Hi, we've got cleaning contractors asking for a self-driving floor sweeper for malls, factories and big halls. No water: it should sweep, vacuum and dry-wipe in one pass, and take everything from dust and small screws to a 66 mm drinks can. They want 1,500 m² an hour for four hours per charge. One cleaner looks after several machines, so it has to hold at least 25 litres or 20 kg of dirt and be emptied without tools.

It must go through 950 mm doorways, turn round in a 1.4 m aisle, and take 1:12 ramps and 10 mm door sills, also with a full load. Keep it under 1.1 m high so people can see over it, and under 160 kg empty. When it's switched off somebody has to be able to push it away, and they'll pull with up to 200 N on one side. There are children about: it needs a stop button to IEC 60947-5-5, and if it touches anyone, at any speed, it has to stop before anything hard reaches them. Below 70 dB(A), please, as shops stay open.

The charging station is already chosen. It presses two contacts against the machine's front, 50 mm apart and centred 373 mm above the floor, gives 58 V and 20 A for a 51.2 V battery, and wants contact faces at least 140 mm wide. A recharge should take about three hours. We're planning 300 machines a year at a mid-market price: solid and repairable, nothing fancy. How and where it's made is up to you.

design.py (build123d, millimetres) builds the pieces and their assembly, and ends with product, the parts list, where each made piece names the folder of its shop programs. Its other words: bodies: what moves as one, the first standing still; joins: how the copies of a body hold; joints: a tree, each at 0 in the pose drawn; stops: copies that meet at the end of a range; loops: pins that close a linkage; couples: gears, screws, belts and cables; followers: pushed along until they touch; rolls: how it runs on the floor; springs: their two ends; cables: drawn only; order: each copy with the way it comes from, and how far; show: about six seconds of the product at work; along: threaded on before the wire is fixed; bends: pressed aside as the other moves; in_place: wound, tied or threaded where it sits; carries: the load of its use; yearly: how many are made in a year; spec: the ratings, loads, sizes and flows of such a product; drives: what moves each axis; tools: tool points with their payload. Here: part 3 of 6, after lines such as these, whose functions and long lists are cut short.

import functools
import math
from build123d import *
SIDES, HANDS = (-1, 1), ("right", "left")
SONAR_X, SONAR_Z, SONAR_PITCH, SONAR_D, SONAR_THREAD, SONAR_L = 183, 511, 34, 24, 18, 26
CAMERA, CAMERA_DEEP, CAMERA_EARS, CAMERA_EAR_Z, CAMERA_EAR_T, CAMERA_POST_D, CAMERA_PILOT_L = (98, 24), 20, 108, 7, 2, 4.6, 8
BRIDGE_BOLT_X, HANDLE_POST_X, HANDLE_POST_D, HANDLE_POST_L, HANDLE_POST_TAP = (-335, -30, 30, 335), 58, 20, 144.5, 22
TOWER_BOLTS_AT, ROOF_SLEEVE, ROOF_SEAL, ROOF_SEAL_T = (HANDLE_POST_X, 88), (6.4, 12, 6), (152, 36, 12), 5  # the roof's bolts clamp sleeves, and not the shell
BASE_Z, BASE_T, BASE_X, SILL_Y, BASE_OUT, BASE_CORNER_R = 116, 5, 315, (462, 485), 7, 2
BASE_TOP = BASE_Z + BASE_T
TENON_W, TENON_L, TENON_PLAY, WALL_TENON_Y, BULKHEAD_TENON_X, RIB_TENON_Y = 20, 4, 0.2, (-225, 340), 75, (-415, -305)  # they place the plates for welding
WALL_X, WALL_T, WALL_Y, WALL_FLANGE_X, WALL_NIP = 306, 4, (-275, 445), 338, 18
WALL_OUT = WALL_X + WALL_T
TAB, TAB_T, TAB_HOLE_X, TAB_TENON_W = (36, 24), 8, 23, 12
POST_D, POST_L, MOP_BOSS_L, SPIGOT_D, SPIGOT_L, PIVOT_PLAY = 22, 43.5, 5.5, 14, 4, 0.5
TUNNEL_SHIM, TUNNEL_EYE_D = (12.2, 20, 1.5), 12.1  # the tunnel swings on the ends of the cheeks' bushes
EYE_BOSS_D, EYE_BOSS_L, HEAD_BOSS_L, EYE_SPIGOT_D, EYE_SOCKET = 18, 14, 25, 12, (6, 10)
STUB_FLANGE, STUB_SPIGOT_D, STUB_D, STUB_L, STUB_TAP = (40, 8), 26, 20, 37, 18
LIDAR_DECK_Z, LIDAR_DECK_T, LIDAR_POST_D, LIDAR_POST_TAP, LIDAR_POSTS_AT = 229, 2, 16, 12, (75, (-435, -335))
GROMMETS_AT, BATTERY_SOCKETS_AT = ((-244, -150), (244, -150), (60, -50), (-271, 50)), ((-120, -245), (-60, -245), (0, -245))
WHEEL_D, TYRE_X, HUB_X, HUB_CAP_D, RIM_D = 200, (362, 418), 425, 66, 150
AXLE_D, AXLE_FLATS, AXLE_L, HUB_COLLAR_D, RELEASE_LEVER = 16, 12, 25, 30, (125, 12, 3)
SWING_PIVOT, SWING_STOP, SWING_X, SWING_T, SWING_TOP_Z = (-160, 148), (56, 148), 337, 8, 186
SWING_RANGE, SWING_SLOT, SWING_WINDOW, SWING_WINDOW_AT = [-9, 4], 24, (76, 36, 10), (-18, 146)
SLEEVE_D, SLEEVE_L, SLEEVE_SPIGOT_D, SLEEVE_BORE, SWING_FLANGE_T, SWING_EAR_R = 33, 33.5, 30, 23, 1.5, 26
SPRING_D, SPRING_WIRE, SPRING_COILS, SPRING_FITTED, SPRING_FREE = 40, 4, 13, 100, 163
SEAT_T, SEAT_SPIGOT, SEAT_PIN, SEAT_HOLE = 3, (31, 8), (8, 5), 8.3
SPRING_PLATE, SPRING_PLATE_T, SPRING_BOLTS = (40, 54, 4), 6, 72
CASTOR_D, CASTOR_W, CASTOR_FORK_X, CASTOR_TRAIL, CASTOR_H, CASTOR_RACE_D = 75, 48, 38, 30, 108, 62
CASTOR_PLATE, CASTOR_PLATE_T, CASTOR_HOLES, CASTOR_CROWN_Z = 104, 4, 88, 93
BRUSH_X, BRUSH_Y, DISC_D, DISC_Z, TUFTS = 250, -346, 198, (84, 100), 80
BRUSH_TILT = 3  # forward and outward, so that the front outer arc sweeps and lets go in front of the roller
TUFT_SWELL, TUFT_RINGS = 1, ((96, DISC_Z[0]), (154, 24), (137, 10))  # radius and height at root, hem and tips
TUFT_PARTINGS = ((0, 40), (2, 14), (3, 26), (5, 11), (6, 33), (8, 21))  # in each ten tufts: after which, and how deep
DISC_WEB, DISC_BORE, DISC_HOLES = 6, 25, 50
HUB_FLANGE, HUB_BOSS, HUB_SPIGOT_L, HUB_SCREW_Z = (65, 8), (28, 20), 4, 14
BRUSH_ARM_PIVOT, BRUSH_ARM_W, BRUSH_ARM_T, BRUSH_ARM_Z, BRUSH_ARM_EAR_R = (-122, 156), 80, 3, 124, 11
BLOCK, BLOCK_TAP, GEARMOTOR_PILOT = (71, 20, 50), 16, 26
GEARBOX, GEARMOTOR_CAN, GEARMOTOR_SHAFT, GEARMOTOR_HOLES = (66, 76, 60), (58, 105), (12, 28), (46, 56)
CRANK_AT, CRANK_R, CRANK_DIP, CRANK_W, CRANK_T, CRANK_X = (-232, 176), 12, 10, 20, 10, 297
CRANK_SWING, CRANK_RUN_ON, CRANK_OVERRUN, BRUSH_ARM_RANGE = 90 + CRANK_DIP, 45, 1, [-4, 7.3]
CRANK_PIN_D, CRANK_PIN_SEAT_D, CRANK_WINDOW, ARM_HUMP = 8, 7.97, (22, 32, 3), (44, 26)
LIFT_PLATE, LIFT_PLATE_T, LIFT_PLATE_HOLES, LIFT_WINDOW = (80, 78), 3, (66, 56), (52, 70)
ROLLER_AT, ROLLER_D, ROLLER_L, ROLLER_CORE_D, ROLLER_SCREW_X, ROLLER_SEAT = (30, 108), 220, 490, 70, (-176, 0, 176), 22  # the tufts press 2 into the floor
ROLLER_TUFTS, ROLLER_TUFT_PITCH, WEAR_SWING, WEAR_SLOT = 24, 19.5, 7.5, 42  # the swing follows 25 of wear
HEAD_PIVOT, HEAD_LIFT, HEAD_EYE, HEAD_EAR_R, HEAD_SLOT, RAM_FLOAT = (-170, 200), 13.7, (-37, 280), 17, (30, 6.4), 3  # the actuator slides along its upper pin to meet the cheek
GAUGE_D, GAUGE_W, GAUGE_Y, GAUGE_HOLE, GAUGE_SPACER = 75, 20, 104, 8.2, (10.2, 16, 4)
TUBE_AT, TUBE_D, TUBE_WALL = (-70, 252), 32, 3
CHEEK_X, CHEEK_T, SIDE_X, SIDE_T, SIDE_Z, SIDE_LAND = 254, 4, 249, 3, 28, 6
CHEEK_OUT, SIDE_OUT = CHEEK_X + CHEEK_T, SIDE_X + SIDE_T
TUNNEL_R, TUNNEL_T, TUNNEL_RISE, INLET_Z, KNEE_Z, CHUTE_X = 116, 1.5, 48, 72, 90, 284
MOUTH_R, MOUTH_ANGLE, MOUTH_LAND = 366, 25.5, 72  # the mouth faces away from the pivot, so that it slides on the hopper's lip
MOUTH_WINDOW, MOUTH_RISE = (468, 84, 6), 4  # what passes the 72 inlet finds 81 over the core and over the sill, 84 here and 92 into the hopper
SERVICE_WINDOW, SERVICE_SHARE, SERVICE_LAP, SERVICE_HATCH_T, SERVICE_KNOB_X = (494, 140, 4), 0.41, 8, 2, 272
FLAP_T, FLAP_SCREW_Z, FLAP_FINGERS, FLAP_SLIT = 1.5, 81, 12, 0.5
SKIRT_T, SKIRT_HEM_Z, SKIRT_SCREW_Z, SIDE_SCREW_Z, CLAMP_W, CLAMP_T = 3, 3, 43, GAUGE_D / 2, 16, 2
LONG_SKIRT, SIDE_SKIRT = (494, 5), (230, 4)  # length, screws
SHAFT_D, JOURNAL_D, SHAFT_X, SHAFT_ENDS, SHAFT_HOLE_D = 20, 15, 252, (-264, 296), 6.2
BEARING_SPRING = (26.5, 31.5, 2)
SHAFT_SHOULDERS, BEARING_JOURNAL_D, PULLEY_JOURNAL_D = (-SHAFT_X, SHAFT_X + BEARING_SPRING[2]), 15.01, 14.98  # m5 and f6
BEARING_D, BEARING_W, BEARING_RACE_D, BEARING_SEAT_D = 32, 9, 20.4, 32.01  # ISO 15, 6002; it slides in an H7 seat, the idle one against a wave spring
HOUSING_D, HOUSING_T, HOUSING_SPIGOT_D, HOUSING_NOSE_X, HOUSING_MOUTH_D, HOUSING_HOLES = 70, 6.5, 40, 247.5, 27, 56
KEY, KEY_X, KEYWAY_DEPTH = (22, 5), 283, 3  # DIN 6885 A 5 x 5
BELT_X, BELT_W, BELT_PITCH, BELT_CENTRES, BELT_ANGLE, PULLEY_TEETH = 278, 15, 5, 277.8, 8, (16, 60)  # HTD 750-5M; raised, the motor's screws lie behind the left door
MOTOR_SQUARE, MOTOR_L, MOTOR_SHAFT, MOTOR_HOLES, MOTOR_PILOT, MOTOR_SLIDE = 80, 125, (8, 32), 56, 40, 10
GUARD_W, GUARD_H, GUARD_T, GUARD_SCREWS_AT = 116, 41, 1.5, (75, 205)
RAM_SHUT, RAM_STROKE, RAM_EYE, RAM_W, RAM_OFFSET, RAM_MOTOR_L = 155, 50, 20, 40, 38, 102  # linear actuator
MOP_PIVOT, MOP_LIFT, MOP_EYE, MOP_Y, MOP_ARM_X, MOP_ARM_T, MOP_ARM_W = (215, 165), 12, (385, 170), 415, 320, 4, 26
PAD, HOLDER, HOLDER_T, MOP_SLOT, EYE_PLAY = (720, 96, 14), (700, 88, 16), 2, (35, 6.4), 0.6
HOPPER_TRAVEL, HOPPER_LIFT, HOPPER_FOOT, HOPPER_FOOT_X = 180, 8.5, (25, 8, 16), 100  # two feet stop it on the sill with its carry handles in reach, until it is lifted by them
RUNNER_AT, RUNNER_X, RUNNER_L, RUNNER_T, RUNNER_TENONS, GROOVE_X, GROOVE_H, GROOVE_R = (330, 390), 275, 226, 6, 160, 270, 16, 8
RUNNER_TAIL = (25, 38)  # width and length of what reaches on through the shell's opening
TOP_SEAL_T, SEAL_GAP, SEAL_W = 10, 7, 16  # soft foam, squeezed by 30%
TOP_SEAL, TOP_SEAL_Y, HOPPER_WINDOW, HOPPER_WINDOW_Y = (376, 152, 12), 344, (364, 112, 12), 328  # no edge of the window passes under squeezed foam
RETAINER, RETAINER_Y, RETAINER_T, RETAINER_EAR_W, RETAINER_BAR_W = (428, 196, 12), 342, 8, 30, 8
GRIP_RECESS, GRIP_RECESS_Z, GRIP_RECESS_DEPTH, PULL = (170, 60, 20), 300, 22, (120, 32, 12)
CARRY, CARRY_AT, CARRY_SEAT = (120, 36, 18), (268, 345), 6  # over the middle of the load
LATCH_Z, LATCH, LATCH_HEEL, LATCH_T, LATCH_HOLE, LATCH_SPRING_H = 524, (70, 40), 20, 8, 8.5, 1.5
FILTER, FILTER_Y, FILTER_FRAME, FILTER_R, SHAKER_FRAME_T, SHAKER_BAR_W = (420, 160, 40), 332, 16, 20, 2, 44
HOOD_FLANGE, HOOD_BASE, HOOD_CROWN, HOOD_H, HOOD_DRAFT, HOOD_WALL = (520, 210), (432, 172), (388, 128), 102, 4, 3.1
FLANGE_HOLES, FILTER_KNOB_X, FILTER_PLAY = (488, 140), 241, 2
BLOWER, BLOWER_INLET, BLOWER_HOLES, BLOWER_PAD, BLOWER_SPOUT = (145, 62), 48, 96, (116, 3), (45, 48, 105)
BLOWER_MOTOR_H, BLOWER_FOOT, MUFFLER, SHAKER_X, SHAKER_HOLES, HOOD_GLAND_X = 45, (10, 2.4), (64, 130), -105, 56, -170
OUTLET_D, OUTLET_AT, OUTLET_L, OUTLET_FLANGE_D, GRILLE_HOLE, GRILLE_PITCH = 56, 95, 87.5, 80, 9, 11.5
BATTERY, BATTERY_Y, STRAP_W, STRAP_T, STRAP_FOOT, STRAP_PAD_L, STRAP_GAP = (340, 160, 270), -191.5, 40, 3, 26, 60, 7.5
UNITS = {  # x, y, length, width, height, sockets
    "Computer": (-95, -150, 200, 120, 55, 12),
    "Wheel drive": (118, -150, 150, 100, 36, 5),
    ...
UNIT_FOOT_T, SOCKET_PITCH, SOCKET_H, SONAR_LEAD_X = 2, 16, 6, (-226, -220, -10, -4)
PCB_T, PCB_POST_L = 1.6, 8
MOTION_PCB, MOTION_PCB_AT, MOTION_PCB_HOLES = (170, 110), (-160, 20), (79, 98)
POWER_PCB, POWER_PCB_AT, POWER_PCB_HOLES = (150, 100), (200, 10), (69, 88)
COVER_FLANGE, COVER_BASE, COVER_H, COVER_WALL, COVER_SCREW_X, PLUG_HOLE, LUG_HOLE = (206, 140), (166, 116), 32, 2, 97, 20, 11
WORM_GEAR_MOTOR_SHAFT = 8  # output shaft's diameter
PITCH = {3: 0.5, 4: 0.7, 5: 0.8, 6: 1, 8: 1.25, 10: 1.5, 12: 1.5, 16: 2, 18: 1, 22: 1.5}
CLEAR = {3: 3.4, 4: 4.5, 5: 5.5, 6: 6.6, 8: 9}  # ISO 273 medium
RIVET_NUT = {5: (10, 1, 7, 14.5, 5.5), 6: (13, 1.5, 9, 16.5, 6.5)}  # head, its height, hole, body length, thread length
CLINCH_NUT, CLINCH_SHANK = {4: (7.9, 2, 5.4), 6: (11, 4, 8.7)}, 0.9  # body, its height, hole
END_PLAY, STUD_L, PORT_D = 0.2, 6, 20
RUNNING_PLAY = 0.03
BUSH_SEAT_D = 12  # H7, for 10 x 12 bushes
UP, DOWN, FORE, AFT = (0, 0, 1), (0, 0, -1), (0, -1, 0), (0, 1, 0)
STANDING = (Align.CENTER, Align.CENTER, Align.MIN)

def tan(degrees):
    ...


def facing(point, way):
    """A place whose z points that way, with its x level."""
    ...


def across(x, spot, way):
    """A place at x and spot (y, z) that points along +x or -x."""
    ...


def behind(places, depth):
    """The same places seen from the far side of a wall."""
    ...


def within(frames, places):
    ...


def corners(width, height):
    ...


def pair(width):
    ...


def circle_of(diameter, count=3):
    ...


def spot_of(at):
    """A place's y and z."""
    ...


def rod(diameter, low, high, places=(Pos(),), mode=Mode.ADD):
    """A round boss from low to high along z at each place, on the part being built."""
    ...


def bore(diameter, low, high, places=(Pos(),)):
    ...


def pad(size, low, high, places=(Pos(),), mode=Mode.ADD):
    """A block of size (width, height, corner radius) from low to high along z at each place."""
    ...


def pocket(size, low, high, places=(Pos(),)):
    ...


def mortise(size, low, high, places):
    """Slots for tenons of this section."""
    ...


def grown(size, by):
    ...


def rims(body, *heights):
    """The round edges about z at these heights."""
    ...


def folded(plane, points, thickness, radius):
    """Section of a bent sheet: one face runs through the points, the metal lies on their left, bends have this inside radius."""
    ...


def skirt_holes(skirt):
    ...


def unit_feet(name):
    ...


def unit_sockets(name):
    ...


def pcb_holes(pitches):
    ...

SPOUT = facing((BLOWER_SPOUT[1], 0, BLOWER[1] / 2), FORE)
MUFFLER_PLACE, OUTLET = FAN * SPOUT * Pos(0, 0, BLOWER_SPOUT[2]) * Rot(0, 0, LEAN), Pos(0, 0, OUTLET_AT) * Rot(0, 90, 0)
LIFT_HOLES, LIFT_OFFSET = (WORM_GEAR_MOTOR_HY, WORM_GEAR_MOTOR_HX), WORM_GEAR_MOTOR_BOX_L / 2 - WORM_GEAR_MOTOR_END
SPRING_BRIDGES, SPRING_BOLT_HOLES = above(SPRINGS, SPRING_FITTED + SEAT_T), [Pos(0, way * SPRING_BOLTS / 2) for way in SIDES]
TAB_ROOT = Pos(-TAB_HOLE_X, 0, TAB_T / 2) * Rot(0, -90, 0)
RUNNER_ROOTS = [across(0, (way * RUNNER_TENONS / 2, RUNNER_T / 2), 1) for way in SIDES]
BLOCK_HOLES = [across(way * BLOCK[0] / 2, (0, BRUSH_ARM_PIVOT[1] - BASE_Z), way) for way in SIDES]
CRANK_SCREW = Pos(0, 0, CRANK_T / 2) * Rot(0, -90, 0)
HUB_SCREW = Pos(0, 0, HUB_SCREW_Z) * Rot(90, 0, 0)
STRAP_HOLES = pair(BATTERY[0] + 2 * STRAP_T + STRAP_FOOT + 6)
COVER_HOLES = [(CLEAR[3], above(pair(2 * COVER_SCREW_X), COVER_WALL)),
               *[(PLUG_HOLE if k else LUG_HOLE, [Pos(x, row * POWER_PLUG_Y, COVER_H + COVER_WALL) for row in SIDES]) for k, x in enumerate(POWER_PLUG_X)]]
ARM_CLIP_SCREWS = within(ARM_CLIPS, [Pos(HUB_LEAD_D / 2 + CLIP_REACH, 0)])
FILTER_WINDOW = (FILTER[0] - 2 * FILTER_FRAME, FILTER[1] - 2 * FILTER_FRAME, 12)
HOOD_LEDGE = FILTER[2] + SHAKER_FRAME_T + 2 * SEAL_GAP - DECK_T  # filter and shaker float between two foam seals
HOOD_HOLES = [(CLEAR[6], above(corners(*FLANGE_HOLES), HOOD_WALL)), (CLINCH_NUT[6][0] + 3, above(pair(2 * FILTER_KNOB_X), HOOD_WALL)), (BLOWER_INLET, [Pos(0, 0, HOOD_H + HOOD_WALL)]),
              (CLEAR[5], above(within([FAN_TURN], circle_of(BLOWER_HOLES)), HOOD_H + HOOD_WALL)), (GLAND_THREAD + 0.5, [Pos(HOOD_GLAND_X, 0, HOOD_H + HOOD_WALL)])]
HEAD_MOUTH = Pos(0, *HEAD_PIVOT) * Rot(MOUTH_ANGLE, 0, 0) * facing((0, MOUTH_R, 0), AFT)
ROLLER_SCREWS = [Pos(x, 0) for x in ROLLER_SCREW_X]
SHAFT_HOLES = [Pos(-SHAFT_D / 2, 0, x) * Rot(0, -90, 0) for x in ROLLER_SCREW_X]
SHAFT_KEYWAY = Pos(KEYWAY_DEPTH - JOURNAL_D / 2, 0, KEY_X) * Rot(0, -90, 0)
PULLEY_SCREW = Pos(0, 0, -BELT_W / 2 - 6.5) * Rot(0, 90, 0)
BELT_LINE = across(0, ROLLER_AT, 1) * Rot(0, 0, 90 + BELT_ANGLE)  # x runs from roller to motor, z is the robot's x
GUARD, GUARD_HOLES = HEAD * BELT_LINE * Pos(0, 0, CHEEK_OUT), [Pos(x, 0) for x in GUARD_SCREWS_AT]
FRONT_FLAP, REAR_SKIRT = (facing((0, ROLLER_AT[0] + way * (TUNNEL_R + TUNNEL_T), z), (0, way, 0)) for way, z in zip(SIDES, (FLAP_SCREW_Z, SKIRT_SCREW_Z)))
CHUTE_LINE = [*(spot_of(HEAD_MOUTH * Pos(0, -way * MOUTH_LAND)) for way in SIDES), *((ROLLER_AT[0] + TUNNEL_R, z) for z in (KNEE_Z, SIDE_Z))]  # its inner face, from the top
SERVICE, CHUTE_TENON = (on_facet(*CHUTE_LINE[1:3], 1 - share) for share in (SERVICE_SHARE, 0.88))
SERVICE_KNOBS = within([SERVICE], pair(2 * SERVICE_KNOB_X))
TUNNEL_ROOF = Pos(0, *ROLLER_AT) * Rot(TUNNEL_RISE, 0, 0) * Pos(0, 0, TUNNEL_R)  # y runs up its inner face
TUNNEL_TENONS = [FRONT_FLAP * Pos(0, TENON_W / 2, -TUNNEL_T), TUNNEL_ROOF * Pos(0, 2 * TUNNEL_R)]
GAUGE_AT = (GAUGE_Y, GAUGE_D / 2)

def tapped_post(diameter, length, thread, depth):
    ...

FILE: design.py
def make_lidar_post():
    return tapped_post(LIDAR_POST_D, LIDAR_DECK_Z - BASE_TOP, 5, LIDAR_POST_TAP)


def make_handle_post():
    return tapped_post(HANDLE_POST_D, HANDLE_POST_L, 8, HANDLE_POST_TAP)


def tapped(thread, depth, places):
    """Blind threads down from each place, with the tap drill four pitches deeper."""
    bore(thread, -depth, 0, places)
    bore(round(thread - PITCH[thread], 1), -depth - 4 * PITCH[thread], 0, places)


def make_castor_pad():
    with BuildPart() as plate:
        pad((CASTOR_PLATE + 8, CASTOR_PLATE + 8, 10), 0, BASE_Z - CASTOR_H)
        bore(60, 0, BASE_Z - CASTOR_H)
        bore(8, 0, BASE_Z - CASTOR_H, corners(CASTOR_HOLES, CASTOR_HOLES))
    return plate.part


def make_tab():
    with BuildPart() as tab:
        pad((*TAB, 0), 0, TAB_T, [Pos(TAB[0] / 2 - TAB_HOLE_X, 0)])
        fillet(tab.edges().filter_by(Axis.Z).group_by(Axis.X)[-1], 8)
        pad((TAB_T, TAB_TENON_W, 0), 0, TENON_L, [TAB_ROOT])
        bore(8, 0, TAB_T)
    return tab.part


def weld_boss(diameter, length, spigot, thread):
    """A tapped boss whose spigot locates it in a hole of the plate."""
    with BuildPart() as boss:
        rod(diameter, 0, length)
        rod(spigot, -SPIGOT_L, 0)
        chamfer(rims(boss, -SPIGOT_L, length), 0.5)
        if length > 3 * thread:
            tapped(thread, 2 * thread, [Pos(0, 0, length)])
        else:
            bore(thread, -SPIGOT_L, length)
    return boss.part


def make_pivot_post():
    return weld_boss(POST_D, POST_L, SPIGOT_D, 8)


def make_mop_boss():
    return weld_boss(POST_D, MOP_BOSS_L, SPIGOT_D, 8)


def eye_boss(length):
    """Its socket carries the pin's shoulder, so that the thread isn't bent."""
    diameter, depth = EYE_SOCKET
    with BuildPart() as boss:
        add(weld_boss(EYE_BOSS_D, length, EYE_SPIGOT_D, 5))
        bore(5, -SPIGOT_L, length)
        bore(diameter, length - depth, length)
    return boss.part


def make_actuator_boss():
    return eye_boss(EYE_BOSS_L)


def make_head_boss():
    return eye_boss(HEAD_BOSS_L)


def make_swing_boss():
    """The swing arm's stub axle, with a wide flange that is welded to the inside of the wall."""
    tip = -SPIGOT_L - STUB_L
    with BuildPart() as stub:
        rod(STUB_FLANGE[0], 0, STUB_FLANGE[1])
        rod(STUB_SPIGOT_D, -SPIGOT_L, 0)
        rod(STUB_D - RUNNING_PLAY, tip, 0)
        chamfer(rims(stub, tip, STUB_FLANGE[1]), 0.5)
        tapped(8, STUB_TAP, behind([Pos()], -tip))
    return stub.part


def make_pivot_block():
    with BuildPart() as block:
        pad((*BLOCK[:2], 0), 0, BLOCK[2])
        tapped(8, BLOCK_TAP, BLOCK_HOLES)
    return block.part


def make_hopper_runner():
    """Runs in a groove of the hopper, and still has 130 of its length in it when the hopper's feet meet the sill."""
    width, half, (tail_w, tail_l) = WALL_X - RUNNER_X, RUNNER_L / 2, RUNNER_TAIL
    with BuildPart() as runner:
        with BuildSketch() as outline:
            Polygon((0, -half), (0, half), (tail_w - width, half + width - tail_w), (tail_w - width, half + tail_l), (-width, half + tail_l), (-width, -half), align=None)
            fillet(outline.vertices().group_by(Axis.Y)[-1], 6)
            fillet(outline.vertices().group_by(Axis.Y)[0].sort_by(Axis.X)[0], 15)
        extrude(amount=RUNNER_T)
        pad((TENON_W, RUNNER_T, 0), 0, TENON_L, RUNNER_ROOTS)
    return runner.part


def make_battery_strap():
    leg, top = BATTERY[0] / 2 + 0.5, BATTERY[2] + STRAP_GAP
    half = (leg, top), (leg, 0), (leg + STRAP_T + STRAP_FOOT, 0)
    with BuildPart() as strap:
        extrude(folded(Plane.XZ, [*[(-x, z) for x, z in half[::-1]], *half], STRAP_T, STRAP_T), STRAP_W / 2, both=True)
        bore(CLEAR[5], 0, STRAP_T, STRAP_HOLES)
    return strap.part


def make_strap_pad():
    with BuildPart() as cushion:
        pad((STRAP_PAD_L, STRAP_W, 6), 0, TOP_SEAL_T)
    return cushion.part


# Suspension

def make_swing_arm():
    """The ends of a curved slot meet the stop post."""
    axle, reach, (droop, bump) = (0, WHEEL_D / 2), SWING_STOP[0] - SWING_PIVOT[0], SWING_RANGE
    play = math.degrees((SWING_SLOT - POST_D) / 2 / reach)
    travel = CenterArc(SWING_PIVOT, reach, play - bump, bump - droop - 2 * play)
    with BuildPart() as arm:
        with BuildSketch(Plane.YZ) as outline:
            Polygon((SWING_PIVOT[0] - SWING_EAR_R, SWING_PIVOT[1] - SWING_EAR_R + 4), (-20, axle[1] - 26), (24, axle[1] - 26), (SWING_STOP[0] + 18, SWING_STOP[1] - 26),
                    (SWING_STOP[0], SWING_TOP_Z), (-40, SWING_TOP_Z), (SWING_PIVOT[0] - SWING_EAR_R, SWING_PIVOT[1] + SWING_EAR_R), align=None)
            fillet(outline.vertices(), 16)
            SlotArc(travel, 2 * SWING_SLOT)
            SlotArc(travel, SWING_SLOT, mode=Mode.SUBTRACT)
            with Locations(SWING_PIVOT):
                Circle((SLEEVE_SPIGOT_D + END_PLAY) / 2, mode=Mode.SUBTRACT)
            with Locations(SWING_WINDOW_AT):
                RectangleRounded(*SWING_WINDOW, mode=Mode.SUBTRACT)
            with Locations((0, SWING_TOP_Z)):
                Rectangle(SPRING_D + TENON_PLAY, 2 * SPRING_PLATE_T, mode=Mode.SUBTRACT)
            with Locations(axle):
                add(axle_section(END_PLAY), mode=Mode.SUBTRACT)
        extrude(amount=SWING_T / 2, both=True)
        bore(4, -SWING_T, SWING_T, [across(0, spot_of(ARM_CLIP_SCREWS[1]), 1)])
    return arm.part


def make_spring_plate():
    """Halved into the swing arm's upper edge."""
    with BuildPart() as plate:
        pad(SPRING_PLATE, 0, SPRING_PLATE_T)
        mortise((SWING_T, SPRING_D), 0, SPRING_PLATE_T, [Pos(SWING_X + SWING_T / 2 - WALL_OUT - TAB_HOLE_X, way * SPRING_D) for way in SIDES])
        bore(SEAT_HOLE, 0, SPRING_PLATE_T)
    return plate.part


def make_spring_bridge():
    """Its two long screws start in their tabs with the spring free, and draw it down to its fitted length."""
    with BuildPart() as bridge:
        with BuildSketch():
            SlotCenterToCenter(SPRING_BOLTS, TAB[1], rotation=90)
            Circle(SPRING_D / 2)
        extrude(amount=SPRING_PLATE_T)
        bore(SEAT_HOLE, 0, SPRING_PLATE_T)
        bore(CLEAR[8], 0, SPRING_PLATE_T, SPRING_BOLT_HOLES)
    return bridge.part


def axle_section(play):
    with BuildSketch() as section:
        Circle((AXLE_D + 2 * play) / 2)
        Rectangle(2 * AXLE_D, AXLE_FLATS + play, mode=Mode.INTERSECT)
    return section.sketch


def make_swing_sleeve():
    with BuildPart() as sleeve:
        rod(SLEEVE_D, 0, SLEEVE_L - SWING_T)
        rod(SLEEVE_SPIGOT_D, 0, SLEEVE_L)
        bore(SLEEVE_BORE, 0, SLEEVE_L)  # H7, for 20 x 23 bushes
        chamfer(rims(sleeve, 0, SLEEVE_L), 0.5)
    return sleeve.part


def make_spring_seat():
    with BuildPart() as seat:
        rod(SPRING_D, -SEAT_T, 0)
        rod(SEAT_SPIGOT[0], 0, SEAT_SPIGOT[1])
        rod(SEAT_PIN[0], -SEAT_T - SEAT_PIN[1], 0)
        chamfer(rims(seat, SEAT_SPIGOT[1], -SEAT_T - SEAT_PIN[1]), 0.5)
    return seat.part


def make_wheel_spring():
    with BuildPart() as spring:
        rod(SPRING_D, 0, SPRING_FITTED)
        bore(SPRING_D - 2 * SPRING_WIRE, 0, SPRING_FITTED)
    return spring.part


# Side brush units

def brush_arm(side):
    """A channel whose floor slopes outward. The crank's pin lifts it by the top of a window, whose rear edge stops the crank just past top dead centre."""
    pivot, crank = (Vector(y - BRUSH_Y, z - BRUSH_ARM_Z).rotate(Axis.Z, -BRUSH_TILT) for y, z in (BRUSH_ARM_PIVOT, CRANK_AT))
    half, top, nose, ear = BRUSH_ARM_W / 2, pivot.Y + BRUSH_ARM_EAR_R, -GEARBOX[1] / 2, BRUSH_ARM_EAR_R
    rise, reach = crank.Y - CRANK_R * math.sin(math.radians(CRANK_DIP - BRUSH_TILT)) - pivot.Y, (crank + Vector(0, CRANK_R).rotate(Axis.Z, -BRUSH_TILT) - pivot).length
    corner = pivot + Vector(-math.sqrt(reach ** 2 - rise ** 2), rise) + Vector(CRANK_PIN_D / 2 + CRANK_OVERRUN, CRANK_PIN_D / 2)
    middle, (crest, hump), fall, floor = corner.X - CRANK_WINDOW[0] / 2, ARM_HUMP, half * tan(BRUSH_TILT), [Rot(0, BRUSH_TILT, 0)]
    with BuildPart() as arm:
        extrude(folded(Plane.XZ, [(-half, top + hump), (-half, fall), (half, -fall), (half, top + hump)], BRUSH_ARM_T, BRUSH_ARM_T), pivot.X + 2 * ear, both=True)
        with BuildSketch(Plane.YZ):
            Polygon((nose, -ear), (pivot.X - 24, -ear), (pivot.X - 24, pivot.Y - ear), (pivot.X, pivot.Y - ear), (pivot.X, top), (middle + crest, top),
                    (middle + crest / 2, top + hump), (middle - crest / 2, top + hump), (middle - crest, top), (nose, top), align=None)
            with Locations(pivot):
                Circle(ear)
                Circle(BUSH_SEAT_D / 2, mode=Mode.SUBTRACT)
            with Locations(corner):
                RectangleRounded(*CRANK_WINDOW, align=Align.MAX, mode=Mode.SUBTRACT)
        extrude(amount=BRUSH_ARM_W, both=True, mode=Mode.INTERSECT)
        bore(GEARMOTOR_PILOT + 0.3, 0, BRUSH_ARM_T, floor)
        bore(CLEAR[5], 0, BRUSH_ARM_T, within(floor, corners(*GEARMOTOR_HOLES)))
        if side < 0:
            mirror(about=Plane.YZ, mode=Mode.REPLACE)
    return arm.part


def make_left_brush_arm():
    return brush_arm(1)


def make_right_brush_arm():
    return brush_arm(-1)


def make_brush_hub():
    with BuildPart() as hub:
        rod(HUB_FLANGE[0], 0, HUB_FLANGE[1])
        rod(HUB_BOSS[0], 0, HUB_BOSS[1])
        rod(DISC_BORE - END_PLAY, -HUB_SPIGOT_L, 0)
        bore(GEARMOTOR_SHAFT[0], -HUB_SPIGOT_L, HUB_BOSS[1])
        chamfer(rims(hub, -HUB_SPIGOT_L, HUB_BOSS[1]), 0.5)
        bore(6, 0, HUB_FLANGE[1], circle_of(DISC_HOLES))
        bore(5, 0, HUB_BOSS[0], [HUB_SCREW])
    return hub.part


def make_lift_plate():
    with BuildPart() as plate:
        pad((*LIFT_PLATE, 6), 0, LIFT_PLATE_T)
        bore(CLEAR[4], 0, LIFT_PLATE_T, corners(*LIFT_HOLES) + corners(*LIFT_PLATE_HOLES))
        bore(14, 0, LIFT_PLATE_T, [Pos(0, -LIFT_OFFSET)])
    return plate.part


def make_lift_crank():
    with BuildPart() as crank:
        with BuildSketch(), Locations((CRANK_R / 2, 0)):
            SlotCenterToCenter(CRANK_R, CRANK_W)
        extrude(amount=CRANK_T)
        bore(WORM_GEAR_MOTOR_SHAFT, 0, CRANK_T)  # H7
        bore(CRANK_PIN_SEAT_D, 0, CRANK_T, [Pos(CRANK_R, 0)])  # press fit for an ISO 2338 m6 dowel
        bore(4, 0, CRANK_W, [CRANK_SCREW])
    return crank.part


# Roller head and mop

def tunnel_line():
    """The tunnel's inner face: the inlet's edge, the corner that the rolled bend cuts off, and the top of the mouth."""
    front, corner = ROLLER_AT[0] - TUNNEL_R, ROLLER_AT[1] + TUNNEL_R * tan((90 - TUNNEL_RISE) / 2)
    run = -(HEAD_MOUTH.inverse() * TUNNEL_ROOF).position.Z / math.cos(math.radians(TUNNEL_RISE - MOUTH_ANGLE))
    return [(front, INLET_Z), (front, corner), spot_of(TUNNEL_ROOF * Pos(0, run))]


def make_tunnel():
    with BuildPart() as tunnel:
        extrude(folded(Plane.YZ, tunnel_line(), TUNNEL_T, TUNNEL_R), SIDE_X, both=True)
        pad((2 * SIDE_OUT, TENON_W, 0), 0, TUNNEL_T, TUNNEL_TENONS)
        bore(CLINCH_NUT[4][2], -TUNNEL_T, 0, within([FRONT_FLAP], skirt_holes(LONG_SKIRT)))
    return tunnel.part


def make_chute():
    """The head's back. With the hopper out, the roller's half shells are unscrewed and taken out through its lower window."""
    with BuildPart() as chute:
        extrude(folded(Plane.YZ, CHUTE_LINE, TUNNEL_T, TUNNEL_T), CHUTE_X, both=True)
        pocket(MOUTH_WINDOW, 0, TUNNEL_T, [HEAD_MOUTH * Pos(0, MOUTH_RISE)])
        pocket(SERVICE_WINDOW, 0, TUNNEL_T, [SERVICE])
        mortise((SIDE_T, TENON_W), 0, TUNNEL_T, within([CHUTE_TENON], pair(SIDE_X + SIDE_OUT)))
        bore(CLINCH_NUT[6][2], 0, TUNNEL_T, SERVICE_KNOBS)
        bore(CLINCH_NUT[4][2], -TUNNEL_T, 0, within([REAR_SKIRT], skirt_holes(LONG_SKIRT)))
    return chute.part


def make_roller_hatch():
    with BuildPart() as hatch:
        pad((2 * CHUTE_X, SERVICE_WINDOW[1] + 2 * SERVICE_LAP, 10), 0, SERVICE_HATCH_T)
        bore(CLEAR[6], 0, SERVICE_HATCH_T, pair(2 * SERVICE_KNOB_X))
    return hatch.part


def make_torsion_tube():
    """Keeps the roller level, though the head is lifted by one cheek."""
    with BuildPart() as tube:
        rod(TUBE_D, -CHEEK_OUT, CHEEK_OUT)
        Hole(TUBE_D / 2 - TUBE_WALL)
    return tube.part


def head_ear():
    """The end of a plate that reaches forward to the pivot, over the brush arm's block: from its top round to its lower root."""
    (y, z), front = HEAD_PIVOT, ROLLER_AT[0] - TUNNEL_R - SIDE_LAND
    return (y - HEAD_EAR_R, z + HEAD_EAR_R), (y - HEAD_EAR_R, z - HEAD_EAR_R), (front, z - HEAD_EAR_R)


def make_tunnel_side():
    """The bearing housing sinks in a curved slot as the roller wears, and lifts the tunnel by the slot's upper end."""
    (land_y, land_z), ((_, top), _, (front, _)), reach = spot_of(TUNNEL_ROOF * Pos(0, 0, SIDE_LAND)), head_ear(), Vector(ROLLER_AT) - Vector(HEAD_PIVOT)
    peak = Vector(tunnel_line()[-1]) + Vector(0, SIDE_LAND / math.cos(math.radians(TUNNEL_RISE - MOUTH_ANGLE))).rotate(Axis.Z, MOUTH_ANGLE)
    start = math.atan2(reach.Y, reach.X) - (WEAR_SLOT - HOUSING_SPIGOT_D) / 2 / reach.length
    travel = CenterArc(HEAD_PIVOT, reach.length, math.degrees(start) - WEAR_SWING, WEAR_SWING)
    with BuildPart() as plate:
        with BuildSketch(Plane.YZ) as outline:
            Polygon((front, SIDE_Z), *CHUTE_LINE[:0:-1], (peak.X, peak.Y), (land_y + (top - land_z) / tan(TUNNEL_RISE), top), *head_ear(), align=None)
            fillet(outline.vertices(), 3)
            SlotArc(travel, WEAR_SLOT, mode=Mode.SUBTRACT)
            for spot, diameter in ((HEAD_PIVOT, TUNNEL_EYE_D), (GAUGE_AT, GAUGE_HOLE)):
                with Locations(spot):
                    Circle(diameter / 2, mode=Mode.SUBTRACT)
        extrude(amount=SIDE_T)
        pad((SIDE_T, TENON_W, 0), 0, TUNNEL_T, [Pos(SIDE_T / 2, 0) * CHUTE_TENON])
        mortise((2 * SIDE_T, TENON_W), 0, 2 * SIDE_LAND, TUNNEL_TENONS)
        bore(4, 0, SIDE_T, within([across(0, (ROLLER_AT[0], SIDE_SCREW_Z), 1)], skirt_holes(SIDE_SKIRT)))
    return plate.part


def cheek(driven):
    (y, z), boss, motor = ROLLER_AT, HOUSING_D / 2, BELT_LINE * Pos(BELT_CENTRES, 0)
    ridge = [spot_of(motor * Pos(46, way * 42)) if driven else (HEAD_EYE[0] - way * 11, HEAD_EYE[1] + 11) for way in SIDES]
    with BuildPart() as plate:
        with BuildSketch(Plane.YZ) as outline:
            Polygon((y - boss, z), (y + boss, z), (y + boss, z + boss), *ridge, *head_ear(), (y - boss, z + boss / 2), align=None)
            fillet(outline.vertices().sort_by(Axis.Y)[2:], 6)
            with Locations(ROLLER_AT):
                Circle(boss)
            for spot, diameter in ((HEAD_PIVOT, BUSH_SEAT_D), (ROLLER_AT, HOUSING_SPIGOT_D + END_PLAY), (TUBE_AT, TUBE_D + 2 * TENON_PLAY)):
                with Locations(spot):
                    Circle(diameter / 2, mode=Mode.SUBTRACT)
            if not driven:  # the roller hangs on the actuator's pin, and can ride up over a sill
                with Locations((HEAD_EYE[0], HEAD_EYE[1] - END_PLAY - HEAD_SLOT[0] / 2)):
                    SlotCenterToCenter(*HEAD_SLOT, rotation=90, mode=Mode.SUBTRACT)
        extrude(amount=CHEEK_T)
        bore(4, 0, CHEEK_T, within([across(0, ROLLER_AT, 1)], circle_of(HOUSING_HOLES)))
        if driven:
            with BuildSketch(motor):  # the motor slides to tension the belt
                SlotCenterToCenter(MOTOR_SLIDE, MOTOR_PILOT + 0.5)
                with GridLocations(MOTOR_HOLES, MOTOR_HOLES, 2, 2):
                    SlotCenterToCenter(MOTOR_SLIDE, CLEAR[5])
            extrude(amount=CHEEK_T, mode=Mode.SUBTRACT)
            bore(4, 0, CHEEK_T, within([BELT_LINE], GUARD_HOLES))
    return plate.part


def make_drive_cheek():
    return cheek(True)


def make_idle_cheek():
    return cheek(False)


def make_roller_shaft():
    with BuildPart() as shaft:
        rod(SHAFT_D, *SHAFT_SHOULDERS)
        rod(BEARING_JOURNAL_D, SHAFT_ENDS[0], -SHAFT_ENDS[0])
        rod(PULLEY_JOURNAL_D, 0, SHAFT_ENDS[1])
        chamfer(rims(shaft, *SHAFT_ENDS), 0.5)
        with BuildSketch(SHAFT_KEYWAY):
            SlotOverall(*KEY)
        extrude(amount=KEY[1], mode=Mode.SUBTRACT)
        bore(SHAFT_HOLE_D, -SHAFT_D, 0, SHAFT_HOLES)
    return shaft.part


def make_bearing_housing():
    nose = HOUSING_NOSE_X - CHEEK_OUT
    with BuildPart() as housing:
        rod(HOUSING_D, 0, HOUSING_T)
        rod(HOUSING_SPIGOT_D, nose, 0)
        bore(BEARING_SEAT_D, nose, SHAFT_X - CHEEK_OUT + BEARING_W + BEARING_SPRING[2])
        chamfer(rims(housing, nose, HOUSING_T), 0.5)
        bore(HOUSING_MOUTH_D, nose, HOUSING_T)
        bore(CLEAR[4], 0, HOUSING_T, circle_of(HOUSING_HOLES))
    return housing.part

def make_belt_guard():
    """A channel on the cheek, whose lid is the frame's wall: it stays on while the belt is tensioned or changed."""
    half = GUARD_W / 2
    with BuildPart() as guard:
        extrude(folded(Plane.YZ, [(-half, GUARD_H), (-half, 0), (half, 0), (half, GUARD_H)], GUARD_T, GUARD_T), BELT_CENTRES + 25, (1, 0, 0))
        bore(HOUSING_D + 4, 0, GUARD_T)
        pocket((MOTOR_SQUARE + MOTOR_SLIDE, MOTOR_SQUARE, 6), 0, GUARD_T, [Pos(BELT_CENTRES, 0)])
        bore(CLEAR[4], 0, GUARD_T, GUARD_HOLES)
    return guard.part


def skirt_strip(skirt, drop, thickness):
    """A strip with a row of screw holes, which hangs so far below them."""
    with BuildPart() as strip:
        pad((skirt[0], CLAMP_W / 2 + drop, 2), 0, thickness, [Pos(0, (CLAMP_W / 2 - drop) / 2)])
        bore(CLEAR[4], 0, thickness, skirt_holes(skirt))
        if skirt == SIDE_SKIRT:
            bore(GAUGE_SPACER[0], 0, thickness, [Pos(GAUGE_Y - ROLLER_AT[0], 0)])
    return strip.part


def make_long_skirt():
    return skirt_strip(LONG_SKIRT, SKIRT_SCREW_Z - SKIRT_HEM_Z, SKIRT_T)


def make_front_flap():
    """Its hem wipes the floor, and turns up what the roller throws forward. Litter pushes single fingers aside; a can passes under the tunnel's edge."""
    length = LONG_SKIRT[0]
    with BuildPart() as flap:
        with BuildSketch(), Locations((0, -FLAP_SCREW_Z)):
            Rectangle(length, FLAP_SCREW_Z + CLAMP_W / 2, align=(Align.CENTER, Align.MIN))
            with GridLocations(length / FLAP_FINGERS, 0, FLAP_FINGERS - 1, 1):
                Rectangle(FLAP_SLIT, INLET_Z, align=(Align.CENTER, Align.MIN), mode=Mode.SUBTRACT)
        extrude(amount=FLAP_T)
        bore(CLEAR[4], 0, FLAP_T, skirt_holes(LONG_SKIRT))
    return flap.part


def make_side_skirt():
    return skirt_strip(SIDE_SKIRT, SIDE_SCREW_Z - SKIRT_HEM_Z, SKIRT_T)


def make_long_clamp():
    return skirt_strip(LONG_SKIRT, CLAMP_W / 2, CLAMP_T)


def make_side_clamp():
    return skirt_strip(SIDE_SKIRT, CLAMP_W / 2, CLAMP_T)


def make_mop_arm():
    (pivot_y, pivot_z), half, foot = MOP_PIVOT, MOP_ARM_W / 2, PAD[2] + HOLDER_T
    lobe = MOP_EYE[1] - MOP_SLOT[0] - half
    with BuildPart() as arm:
        with BuildSketch(Plane.YZ) as outline:
            Polygon((pivot_y - half, pivot_z - half), (MOP_EYE[0] - 30, pivot_z - half), (MOP_EYE[0] - 10, lobe), (MOP_Y - half, lobe), (MOP_Y - half, foot),
                    (MOP_Y + half, foot), (MOP_Y + half, pivot_z + half), (pivot_y - half, pivot_z + half), align=None)
            fillet(outline.vertices().sort_by(Axis.Y)[2:], half - 1)
            with Locations((MOP_EYE[0], MOP_EYE[1] - END_PLAY - MOP_SLOT[0] / 2)):  # the arm hangs on the actuator's pin, and floats once the pad is down
                SlotCenterToCenter(*MOP_SLOT, rotation=90, mode=Mode.SUBTRACT)
        extrude(amount=MOP_ARM_T / 2, both=True)
        pad((MOP_ARM_T, TENON_W, 0), PAD[2], foot, [Pos(0, MOP_Y)])
        bore(BUSH_SEAT_D, -MOP_ARM_T, MOP_ARM_T, [across(0, MOP_PIVOT, 1)])
    return arm.part


def make_mop_holder():
    length, width, height = HOLDER
    with BuildPart() as holder:
        extrude(folded(Plane.YZ, [(-width / 2, height), (-width / 2, 0), (width / 2, 0), (width / 2, height)], HOLDER_T, HOLDER_T), length / 2, both=True)
        mortise((MOP_ARM_T, TENON_W), 0, HOLDER_T, pair(2 * MOP_ARM_X + MOP_ARM_T))
    return holder.part


# Dust path

def foam_frame(window):
    with BuildPart() as seal:
        pad(grown(window, SEAL_W), 0, TOP_SEAL_T)
        pocket(window, 0, TOP_SEAL_T)
    return seal.part


def make_top_seal():
    return foam_frame(TOP_SEAL)


def make_filter_seal():
    return foam_frame(FILTER_WINDOW)


def make_exhaust_seal():
    return ring(OUTLET_D, OUTLET_FLANGE_D, TOP_SEAL_T)


def make_roof_seal():
    """Lies round the gland, the sleeves and the posts under bridge or tower."""
    with BuildPart() as seal:
        pad(ROOF_SEAL, 0, ROOF_SEAL_T)
        bore(HANDLE_POST_D, 0, ROOF_SEAL_T, [Pos()] + pair(2 * HANDLE_POST_X))
        bore(RIVET_NUT[6][0], 0, ROOF_SEAL_T, pair(2 * BRIDGE_BOLT_X[2]))
    return seal.part


def make_filter_retainer():
    """Holds the filter up in its hood. With the hopper out, two knobs let both down into the bay."""
    pitch = (TOP_SEAL[0] + RETAINER_BAR_W) / 3
    with BuildPart() as retainer:
        with BuildSketch():
            with Locations((0, RETAINER_Y - FILTER_Y)):
                RectangleRounded(*RETAINER)
            SlotCenterToCenter(2 * FILTER_KNOB_X, RETAINER_EAR_W)
            with GridLocations(pitch, 0, 3, 1):
                RectangleRounded(pitch - RETAINER_BAR_W, *FILTER_WINDOW[1:], mode=Mode.SUBTRACT)
        extrude(amount=RETAINER_T)
        bore(CLEAR[6], 0, RETAINER_T, pair(2 * FILTER_KNOB_X))
    return retainer.part


def make_hopper_latch():
    with BuildPart() as latch:
        with BuildSketch(), Locations((0, LATCH_HEEL - LATCH[0] / 2)):  # shut, it points down; the heel takes the hopper's push off the screw
            SlotCenterToCenter(*LATCH, rotation=90)
        extrude(amount=LATCH_T)
        bore(LATCH_HOLE, 0, LATCH_T)
    return latch.part


def make_shaker_frame():
    """Hangs on the upper seal and bears on the filter's rim, with a bar for the vibration motor."""
    length, width, radius = FILTER_WINDOW
    with BuildPart() as frame:
        pad((*FILTER[:2], FILTER_R), 0, SHAKER_FRAME_T)
        for side in SIDES:
            near, far = SHAKER_X + side * SHAKER_BAR_W / 2, side * length / 2
            pocket((abs(far - near), width, radius), 0, SHAKER_FRAME_T, [Pos((near + far) / 2, 0)])
        bore(CLEAR[5], 0, SHAKER_FRAME_T, [Pos(SHAKER_X, side * SHAKER_HOLES / 2) for side in SIDES])
    return frame.part


def raised_form(flange, tiers, grow):
    """A forming tool's shape on its plate, grown by grow."""
    with BuildPart() as form:
        pad((*flange, 0), -10, grow)
        for size, radius, low, high in tiers:
            with BuildSketch(Plane.XY.offset(low + grow)):
                RectangleRounded(*grown((*size, radius), grow * tan(45 - HOOD_DRAFT / 2)))
            extrude(amount=high - low, taper=HOOD_DRAFT)
        levels = form.faces().filter_by(Plane.XY).sort_by(Axis.Z)
        crests, roots = [e for f in levels[2:] for e in f.outer_wire().edges()], [e for f in levels[1:-1] for e in f.inner_wires()[0].edges()]
        fillet(crests, 5 + grow)
        fillet([e for e in form.edges() if any((e.center() - root.center()).length < 1e-3 for root in roots)], 7 - grow)
    return form.part


def hood_form(grow):
    return raised_form(HOOD_FLANGE, [(HOOD_BASE, 24, 0, HOOD_LEDGE), (HOOD_CROWN, 16, HOOD_LEDGE, HOOD_H)], grow)


def cover_form(grow):
    return raised_form(COVER_FLANGE, [(COVER_BASE, 12, 0, COVER_H)], grow)


def formed(form, wall, holes):
    with BuildPart() as sheet:
        add(form(wall))
        add(form(0), mode=Mode.SUBTRACT)
        for diameter, places in holes:
            bore(diameter, -wall, 0, places)
    return sheet.part


def make_filter_hood():
    return formed(hood_form, HOOD_WALL, HOOD_HOLES)


def make_power_cover():
    """Shuts in the power board's terminals and fuses; only insulated plugs and leads stand through it."""
    return formed(cover_form, COVER_WALL, COVER_HOLES)


def make_blower_pad():
    with BuildPart() as ring:
        rod(BLOWER_PAD[0], 0, BLOWER_PAD[1])
        bore(BLOWER_INLET, 0, BLOWER_PAD[1])
        bore(BLOWER_FOOT[0] + 1, 0, BLOWER_PAD[1], circle_of(BLOWER_HOLES))
    return ring.part


def bare_board(size, holes):
    with BuildPart() as board:
        pad((*size, 0), 0, PCB_T)
        bore(3.2, 0, PCB_T, pcb_holes(holes))
    return board.part


def make_motion_board():
    return bare_board(MOTION_PCB, MOTION_PCB_HOLES)


def make_power_board():
    return bare_board(POWER_PCB, POWER_PCB_HOLES)


# Bought units

def make_hub_stator():
    tyre = TYRE_X[0] - SWING_X - SWING_T
    with BuildPart() as stator:
        extrude(axle_section(0), -AXLE_L)
        rod(HUB_COLLAR_D, 0, tyre + 8)  # the lead leaves this collar forward
        rod(90, tyre - 9, tyre - 1)  # brake
        rod(RIM_D - 24, tyre + 7, tyre + 47)  # windings
        pad((*RELEASE_LEVER[:2], 5), tyre - 9, tyre - 9 + RELEASE_LEVER[2], [Pos(RELEASE_LEVER[0] / 2, 0)])  # hand release, behind the tyre
    return stator.part


def make_hub_rotor():
    inner, outer, cap = (x - SWING_X - SWING_T for x in (*TYRE_X, HUB_X))
    with BuildPart() as rotor:
        rod(RIM_D, inner, outer)
        rod(HUB_CAP_D, outer, cap)
        chamfer(rims(rotor, cap), 4)
        bore(RIM_D - 22, inner + 6, inner + 48)
        bore(HUB_COLLAR_D + 0.1, inner, inner + 6)
        bore(9, outer - 2, outer, circle_of(RIM_D - 30, 6))
    return rotor.part


def make_tyre():
    inner, outer = (x - SWING_X - SWING_T for x in TYRE_X)
    with BuildPart() as tyre:
        with BuildSketch(Plane.XZ) as section:
            Polygon((RIM_D / 2, inner), (WHEEL_D / 2, inner + 3), (WHEEL_D / 2, outer - 3), (RIM_D / 2, outer), align=None)
            fillet(section.vertices().group_by(Axis.X)[-1], 10)
            with Locations((WHEEL_D / 2, (inner + outer) / 2)), GridLocations(0, 16, 1, 2):
                Rectangle(5, 3, mode=Mode.SUBTRACT)
        revolve(axis=Axis.Z)
    return tyre.part


def make_castor_plate():
    with BuildPart() as plate:
        pad((CASTOR_PLATE, CASTOR_PLATE, 8), CASTOR_H - CASTOR_PLATE_T, CASTOR_H)
        rod(CASTOR_RACE_D, CASTOR_CROWN_Z + 0.1, CASTOR_H)
        rod(16, CASTOR_CROWN_Z - 7, CASTOR_H)  # king pin
        rod(26, CASTOR_CROWN_Z - 9, CASTOR_CROWN_Z - 6.1)
        bore(CLEAR[8], CASTOR_CROWN_Z, CASTOR_H, corners(CASTOR_HOLES, CASTOR_HOLES))
    return plate.part


def make_castor_fork():
    axle, top, half = across(0, (CASTOR_TRAIL, CASTOR_D / 2), 1), CASTOR_CROWN_Z, CASTOR_FORK_X
    with BuildPart() as fork:
        for wall, mode in ((0, Mode.ADD), (6, Mode.SUBTRACT)):
            with BuildSketch():
                Circle(half - wall)
                Rectangle(2 * (half - wall), 2 * CASTOR_TRAIL, align=(Align.CENTER, Align.MIN))
            extrude(amount=top - wall, mode=mode)
            if not wall:
                fillet(fork.edges().group_by(Axis.Z)[-1], 5)
        with BuildSketch(Plane.YZ):
            Polygon((-half - 1, top), (-half - 1, top - 12), (CASTOR_TRAIL - 14, 26), (CASTOR_TRAIL + 8, 26), (CASTOR_TRAIL + 11, 40), (CASTOR_TRAIL + 4, top), align=None)
        extrude(amount=half + 1, both=True, mode=Mode.INTERSECT)
        bore(16.1, top - 6, top)
        rod(12, -half, half, [axle])
        with BuildSketch(Plane(axle).offset(half)):
            RegularPolygon(12 / 2, 6, major_radius=False)  # axle nut
        extrude(amount=6)
        rod(20, CASTOR_W / 2 + END_PLAY, half - 1, [axle, axle * Rot(180, 0, 0)])
    return fork.part


def make_castor_wheel():
    with BuildPart() as wheel:
        Cylinder(CASTOR_D / 2, CASTOR_W)
        fillet(wheel.edges().filter_by(GeomType.CIRCLE), 6)
        Hole(12.1 / 2)
    return wheel.part


def make_gauge_wheel():
    with BuildPart() as wheel:
        rod(GAUGE_D, 0, GAUGE_W)
        fillet(rims(wheel, 0, GAUGE_W), 4)
        Hole(10.1 / 2)
    return wheel.part


def make_brush_disc():
    low, high = DISC_Z
    with BuildPart() as disc:
        rod(DISC_D, low, high)
        chamfer(rims(disc, high), 4)
        bore(DISC_D - 54, low, high - DISC_WEB)
        bore(DISC_BORE, low, high)
        bore(CLEAR[6], low, high, circle_of(DISC_HOLES))
    return disc.part


def make_bristles():
    """The tufts as one fluted skirt that parts toward its hem."""
    (root_r, root_z), (hem_r, _), (tip_r, tip_z) = TUFT_RINGS
    with BuildPart() as bristles:
        for radius, z in TUFT_RINGS:
            swells = [(-1) ** k + math.sin(math.tau * 27 * k / (2 * TUFTS)) / 2 for k in range(2 * TUFTS)]
            with BuildSketch(Plane.XY.offset(z)):
                with BuildLine():
                    Spline(*[Vector(radius + swell * TUFT_SWELL * radius / hem_r, 0).rotate(Axis.Z, 180 * k / TUFTS) for k, swell in enumerate(swells)], periodic=True)
                make_face()
        loft(ruled=True)
        with Locations((0, 0, tip_z)):
            Cone(tip_r - 8, root_r - 20, root_z - tip_z, align=STANDING, mode=Mode.SUBTRACT)
        with BuildSketch():
            for tuft, depth in TUFT_PARTINGS:
                with PolarLocations(hem_r, TUFTS // 10, (2 * tuft + 1) * 180 / TUFTS):
                    Polygon((-depth, 0), (4, -0.9), (4, 0.9), align=None)
        extrude(amount=root_z, mode=Mode.SUBTRACT)
    return bristles.part


def flatted_shaft(shaft, buried, flat_l):
    """An output shaft along +z with a flat toward +x, and the collar that keeps it in its motor."""
    diameter, length = shaft
    with BuildPart() as spindle:
        rod(diameter - 0.02, -buried, length)
        chamfer(rims(spindle, length), 0.5)
        rod(2 * diameter, -buried, -buried / 2)
        pocket((diameter, diameter, 0), length - flat_l, length, [Pos(diameter - 1, 0)])
    return spindle.part


def shaft_room(shaft, buried, at=Pos()):
    bore(shaft[0] + 0.05, -buried, shaft[1], [at])
    bore(2 * shaft[0] + 1, -buried - 0.1, 0.1 - buried / 2, [at])


def make_brush_motor():
    width, length, height = GEARBOX
    with BuildPart() as motor:
        pad((width, length, 6), -height, 0)
        rod(GEARMOTOR_PILOT, 0, 2)
        rod(GEARMOTOR_CAN[0], 0, GEARMOTOR_CAN[1], [facing((0, -length / 2, -height / 2), FORE)])
        fillet(motor.faces().sort_by(Axis.Y)[0].edges(), 5)
        shaft_room(GEARMOTOR_SHAFT, 30)
        bore(5, -10, 0, corners(*GEARMOTOR_HOLES))
    return motor.part


def make_roller_motor():
    with BuildPart() as motor:
        pad((MOTOR_SQUARE, MOTOR_SQUARE, 10), -12, 0)
        rod(MOTOR_SQUARE - 2, 30 - MOTOR_L, 0)
        pad((MOTOR_SQUARE, MOTOR_SQUARE, 10), -MOTOR_L, 30 - MOTOR_L)  # built-in driver
        rod(MOTOR_PILOT, 0, 2)
        shaft_room(MOTOR_SHAFT, 80)
        bore(5, -10, 0, corners(MOTOR_HOLES, MOTOR_HOLES))
    return motor.part


def tip_radius(teeth):
    return teeth * BELT_PITCH / math.tau - 0.57


def pulley(teeth, hub, shaft, screw):
    radius, half = tip_radius(teeth), BELT_W / 2 + 1
    with BuildPart() as wheel:
        with BuildSketch():
            Circle(radius)
            with PolarLocations(radius - 0.6, teeth):
                Circle(1.6, mode=Mode.SUBTRACT)
        extrude(amount=half, both=True)
        rod(2 * radius + 4, half, half + 1.5, [Pos(), Rot(180, 0, 0)])
        rod(hub, -half - 9.5, -half)
        Hole(shaft / 2)
        bore(screw, 0, hub, [PULLEY_SCREW])
        if shaft == JOURNAL_D:
            pocket((shaft / 2 + 2.3, KEY[1], 0), -2 * BELT_W, BELT_W, [Pos((shaft / 2 + 2.3) / 2, 0)])
    return wheel.part


def make_belt():
    small, large = (tip_radius(teeth) for teeth in PULLEY_TEETH)
    slant = math.degrees(math.asin((large - small) / BELT_CENTRES))
    with BuildPart() as belt:
        with BuildSketch():
            for back, mode in ((1.7, Mode.ADD), (0, Mode.SUBTRACT)):
                near, far = Vector(0, large + back).rotate(Axis.Z, -slant), Vector(0, small + back).rotate(Axis.Z, -slant) + Vector(BELT_CENTRES, 0)
                with BuildLine():
                    Line(near, far)
                    ThreePointArc(far, (BELT_CENTRES + small + back, 0), (far.X, -far.Y))
                    Line((far.X, -far.Y), (near.X, -near.Y))
                    ThreePointArc((near.X, -near.Y), (-large - back, 0), near)
                make_face(mode=mode)  # the belt's teeth are left off
        extrude(amount=BELT_W / 2, both=True)
    return belt.part


def roller_half(threaded):
    tuft_l = (ROLLER_D - ROLLER_CORE_D) / 2 + 1.6
    with BuildPart() as half:
        Cylinder(ROLLER_CORE_D / 2, ROLLER_L, rotation=(0, 90, 0))
        Cylinder(SHAFT_D / 2, ROLLER_L, rotation=(0, 90, 0), mode=Mode.SUBTRACT)
        split(bisect_by=Plane.XY.offset(0.5))
        stations = [(k - (ROLLER_TUFTS - 1) / 2) * ROLLER_TUFT_PITCH for k in range(ROLLER_TUFTS)]
        chevrons = [Rot(row + abs(x) / 15 - 8, 0, 0) * Pos(x, 0, ROLLER_CORE_D / 2 - 2) for row in (-67.5, -22.5, 22.5, 67.5) for x in stations]
        with Locations(*chevrons):
            Cone(3.5, 9, tuft_l, align=STANDING)
        bore(6 if threaded else CLEAR[6], 0, ROLLER_CORE_D / 2, ROLLER_SCREWS)
        if not threaded:
            bore(11, ROLLER_SEAT, ROLLER_D, ROLLER_SCREWS)
    return half.part


def make_actuator():
    low, top = RAM_EYE / 2 + 4, RAM_SHUT - 18
    with BuildPart() as case:
        with BuildSketch(Plane.XY.offset(low)), Locations((-RAM_OFFSET / 2, 0)):
            SlotCenterToCenter(RAM_OFFSET, RAM_W)
        extrude(amount=30)
        fillet(case.edges().filter_by(Plane.XY), 2.5)
        pad((RAM_EYE, RAM_EYE, 0), 0, low)
        rod(RAM_EYE, -RAM_EYE / 2, RAM_EYE / 2, [Rot(90, 0, 0)])
        bore(6.1, -RAM_EYE, RAM_EYE, [Rot(90, 0, 0)])
        rod(33, low, top)
        rod(34, low, RAM_MOTOR_L, [Pos(-RAM_OFFSET, 0)])
        bore(RAM_EYE + 0.1, low + 30, top)
        bore(RAM_EYE + 6.2, low + 30, low + 40 + RAM_STROKE)
    return case.part


def make_actuator_rod():
    foot = RAM_EYE / 2 + 34
    with BuildPart() as ram:
        rod(RAM_EYE, foot, RAM_SHUT + RAM_EYE / 2)
        chamfer(rims(ram, RAM_SHUT + RAM_EYE / 2), 2)
        rod(RAM_EYE + 6, foot, foot + 10)  # lead screw nut
        bore(6.1, -RAM_EYE, RAM_EYE, [Pos(0, 0, RAM_SHUT) * Rot(90, 0, 0)])
    return ram.part


def make_mop_pad():
    with BuildPart() as cloth:
        pad((*PAD[:2], 20), 0, PAD[2])
        fillet(cloth.edges().group_by(Axis.Z)[0], 5)
    return cloth.part


def make_filter():
    length, width, height = FILTER
    with BuildPart() as panel:
        pad((length, width, FILTER_R), 0, height)
        pocket(FILTER_WINDOW, height - 4, height)
        for face, fold, count in ((0, height - 7, 31), (height, 3, 32)):
            with BuildSketch(Plane.XZ), GridLocations(12, 0, count, 1):
                Polygon((-5, face), (5, face), (0, fold), align=None)
            extrude(amount=FILTER_WINDOW[1] / 2, both=True, mode=Mode.SUBTRACT)
    return panel.part


def make_blower():
    diameter, height = BLOWER
    with BuildPart() as case:
        rod(diameter, 0, height)
        fillet(rims(case, 0, height), 8)
        rod(diameter - 35, height, height + BLOWER_MOTOR_H)
        fillet(rims(case, height + BLOWER_MOTOR_H), 5)
        rod(BLOWER_SPOUT[0], 0, BLOWER_SPOUT[2], [SPOUT])
        bore(diameter - 12, 12, height - 6)
        bore(BLOWER_INLET, 0, 12)
        pad((1.5, BLOWER_INLET + 4, 0), 0, 2, pair(10) + pair(30))  # inlet guard
        bore(BLOWER_SPOUT[0] - 9, 0, BLOWER_SPOUT[2], [SPOUT])
        shaft_room((8, 10), 30, Pos(0, 0, height) * Rot(180, 0, 0))
        rod(BLOWER_FOOT[0], -BLOWER_FOOT[1], 0, circle_of(BLOWER_HOLES))  # the feet squeeze the pad by 20%
        bore(5, -BLOWER_FOOT[1], 10, circle_of(BLOWER_HOLES))
    return case.part


def make_impeller():
    diameter, height = BLOWER
    with BuildPart() as wheel:
        rod(diameter - 30, height - 14, height - 12)
        with BuildSketch(Plane.XY.offset(16)), PolarLocations(39, 9):
            Rectangle(36, 1.5, rotation=35)
        extrude(amount=height - 30)
        rod(8, height - 14, height + 30)
        rod(16, height + 15, height + 30)
    return wheel.part


def make_muffler():
    with BuildPart() as muffler:
        rod(MUFFLER[0], 0, MUFFLER[1])
        fillet(rims(muffler, 0, MUFFLER[1]), 5)
        rod(BLOWER_SPOUT[0] + 6, -20, 0)
        rod(BLOWER_SPOUT[0] + 8, -15, -6)  # hose clip
        rod(OUTLET_D, 0, OUTLET_L, [OUTLET])
        rod(OUTLET_FLANGE_D, OUTLET_L - 3, OUTLET_L, [OUTLET])
        bore(BLOWER_SPOUT[0], -20, 0)
        bore(MUFFLER[0] - 16, 0.5, MUFFLER[1] - 3)
        bore(BLOWER_SPOUT[0] - 9, 0, 1)
        bore(BLOWER_SPOUT[0], 0, OUTLET_L, [OUTLET])
    return muffler.part


def make_shaker():
    with BuildPart() as shaker:
        pad((SHAKER_HOLES + 16, 40, 5), 0, 10)
        rod(40, -36, 36, [facing((0, 0, 26), FORE)])
        fillet(shaker.faces().filter_by(Axis.Y).group_by(SortBy.AREA)[-1].edges(), 5)
        bore(5, 0, 10, pair(SHAKER_HOLES))
    return shaker.part


def make_hopper_handle():
    span, height, diameter = PULL
    with BuildPart() as handle:
        with BuildLine(Plane.XZ):
            FilletPolyline((-span / 2, 0), (-span / 2, height - diameter / 2), (span / 2, height - diameter / 2), (span / 2, 0), radius=diameter)
        with BuildSketch(), Locations((-span / 2, 0)):
            Circle(diameter / 2)
        sweep()
        bore(5, 0, 10, pair(span))
    return handle.part


def make_carry_handle():
    span, height, width = CARRY
    with BuildPart() as handle:
        with BuildSketch(Plane.XZ):
            RectangleRounded(span + width, 2 * height, 12)
            RectangleRounded(span - width, 2 * (height - 9), 10, mode=Mode.SUBTRACT)
        extrude(amount=width / 2, both=True)
        split(bisect_by=Plane.XY)
        fillet(handle.edges().filter_by(Plane.XZ).filter_by_position(Axis.Z, 1, height), 2)
        bore(CLEAR[6], 0, height, pair(span))
        bore(11, CARRY_SEAT, height, pair(span))
    return handle.part


def make_hopper_foot():
    diameter, height, stud = HOPPER_FOOT
    with BuildPart() as foot:
        rod(diameter, 0, height)
        rod(6, -stud, 0)
        chamfer(rims(foot, -stud, height), 0.5)
    return foot.part


def make_battery():
    length, width, height = BATTERY
    with BuildPart() as battery:
        pad((length, width, 8), 0, height)
        fillet(battery.edges().group_by(Axis.Z)[-1], 4)
        rod(20, height, height + 12, [Pos(x, y - BATTERY_Y) for x, y in BATTERY_SOCKETS_AT])  # charge, data and power sockets
        pocket((50, 100, 8), height - 35, height, within([Pos(0, 20)], pair(150)))
        pad((14, 104, 0), height - 10, height, within([Pos(0, 20)], pair(150)))  # lifting handles
    return battery.part


def electronic_unit(name, fins=0):
    """A cased unit on a foot plate, with a row of keyed sockets along the back of its top."""
    length, width, height = UNITS[name][2:5]
    with BuildPart() as unit:
        pad((length + 26, width, 4), 0, UNIT_FOOT_T)
        pad((length, width, 3), 0, height)
        if fins:
            pocket((4, width - 26, 0), height - 8, height, [Pos((k - (fins - 1) / 2) * 8, -13) for k in range(fins)])
        pad((14, 14, 1), 0, SOCKET_H, unit_sockets(name))
        bore(CLEAR[3], 0, UNIT_FOOT_T, unit_feet(name))
    return unit.part


def make_camera():
    with BuildPart() as camera:
        with BuildSketch(Plane.XY.offset(-END_PLAY)):
            SlotOverall(*CAMERA)
        extrude(amount=END_PLAY - CAMERA_DEEP)
        pad((CAMERA_EARS + 10, 12, 4), -CAMERA_EAR_Z - CAMERA_EAR_T, -CAMERA_EAR_Z)
        bore(2.6, -CAMERA_DEEP, 0, pair(CAMERA_EARS))
        for x, lens in ((-24, 9), (7, 13), (30, 9)):
            bore(lens, -1.2, 0, [Pos(x, 0)])
    return camera.part


@functools.cache
def make_sensor_head():
    with BuildPart() as head:
        rod(SONAR_D, 0, 2)
        chamfer(rims(head, 2), 0.8)
        bore(SONAR_D - 9, 1.7, 2)
        rod(SONAR_THREAD, -SONAR_L, 0)
    return head.part
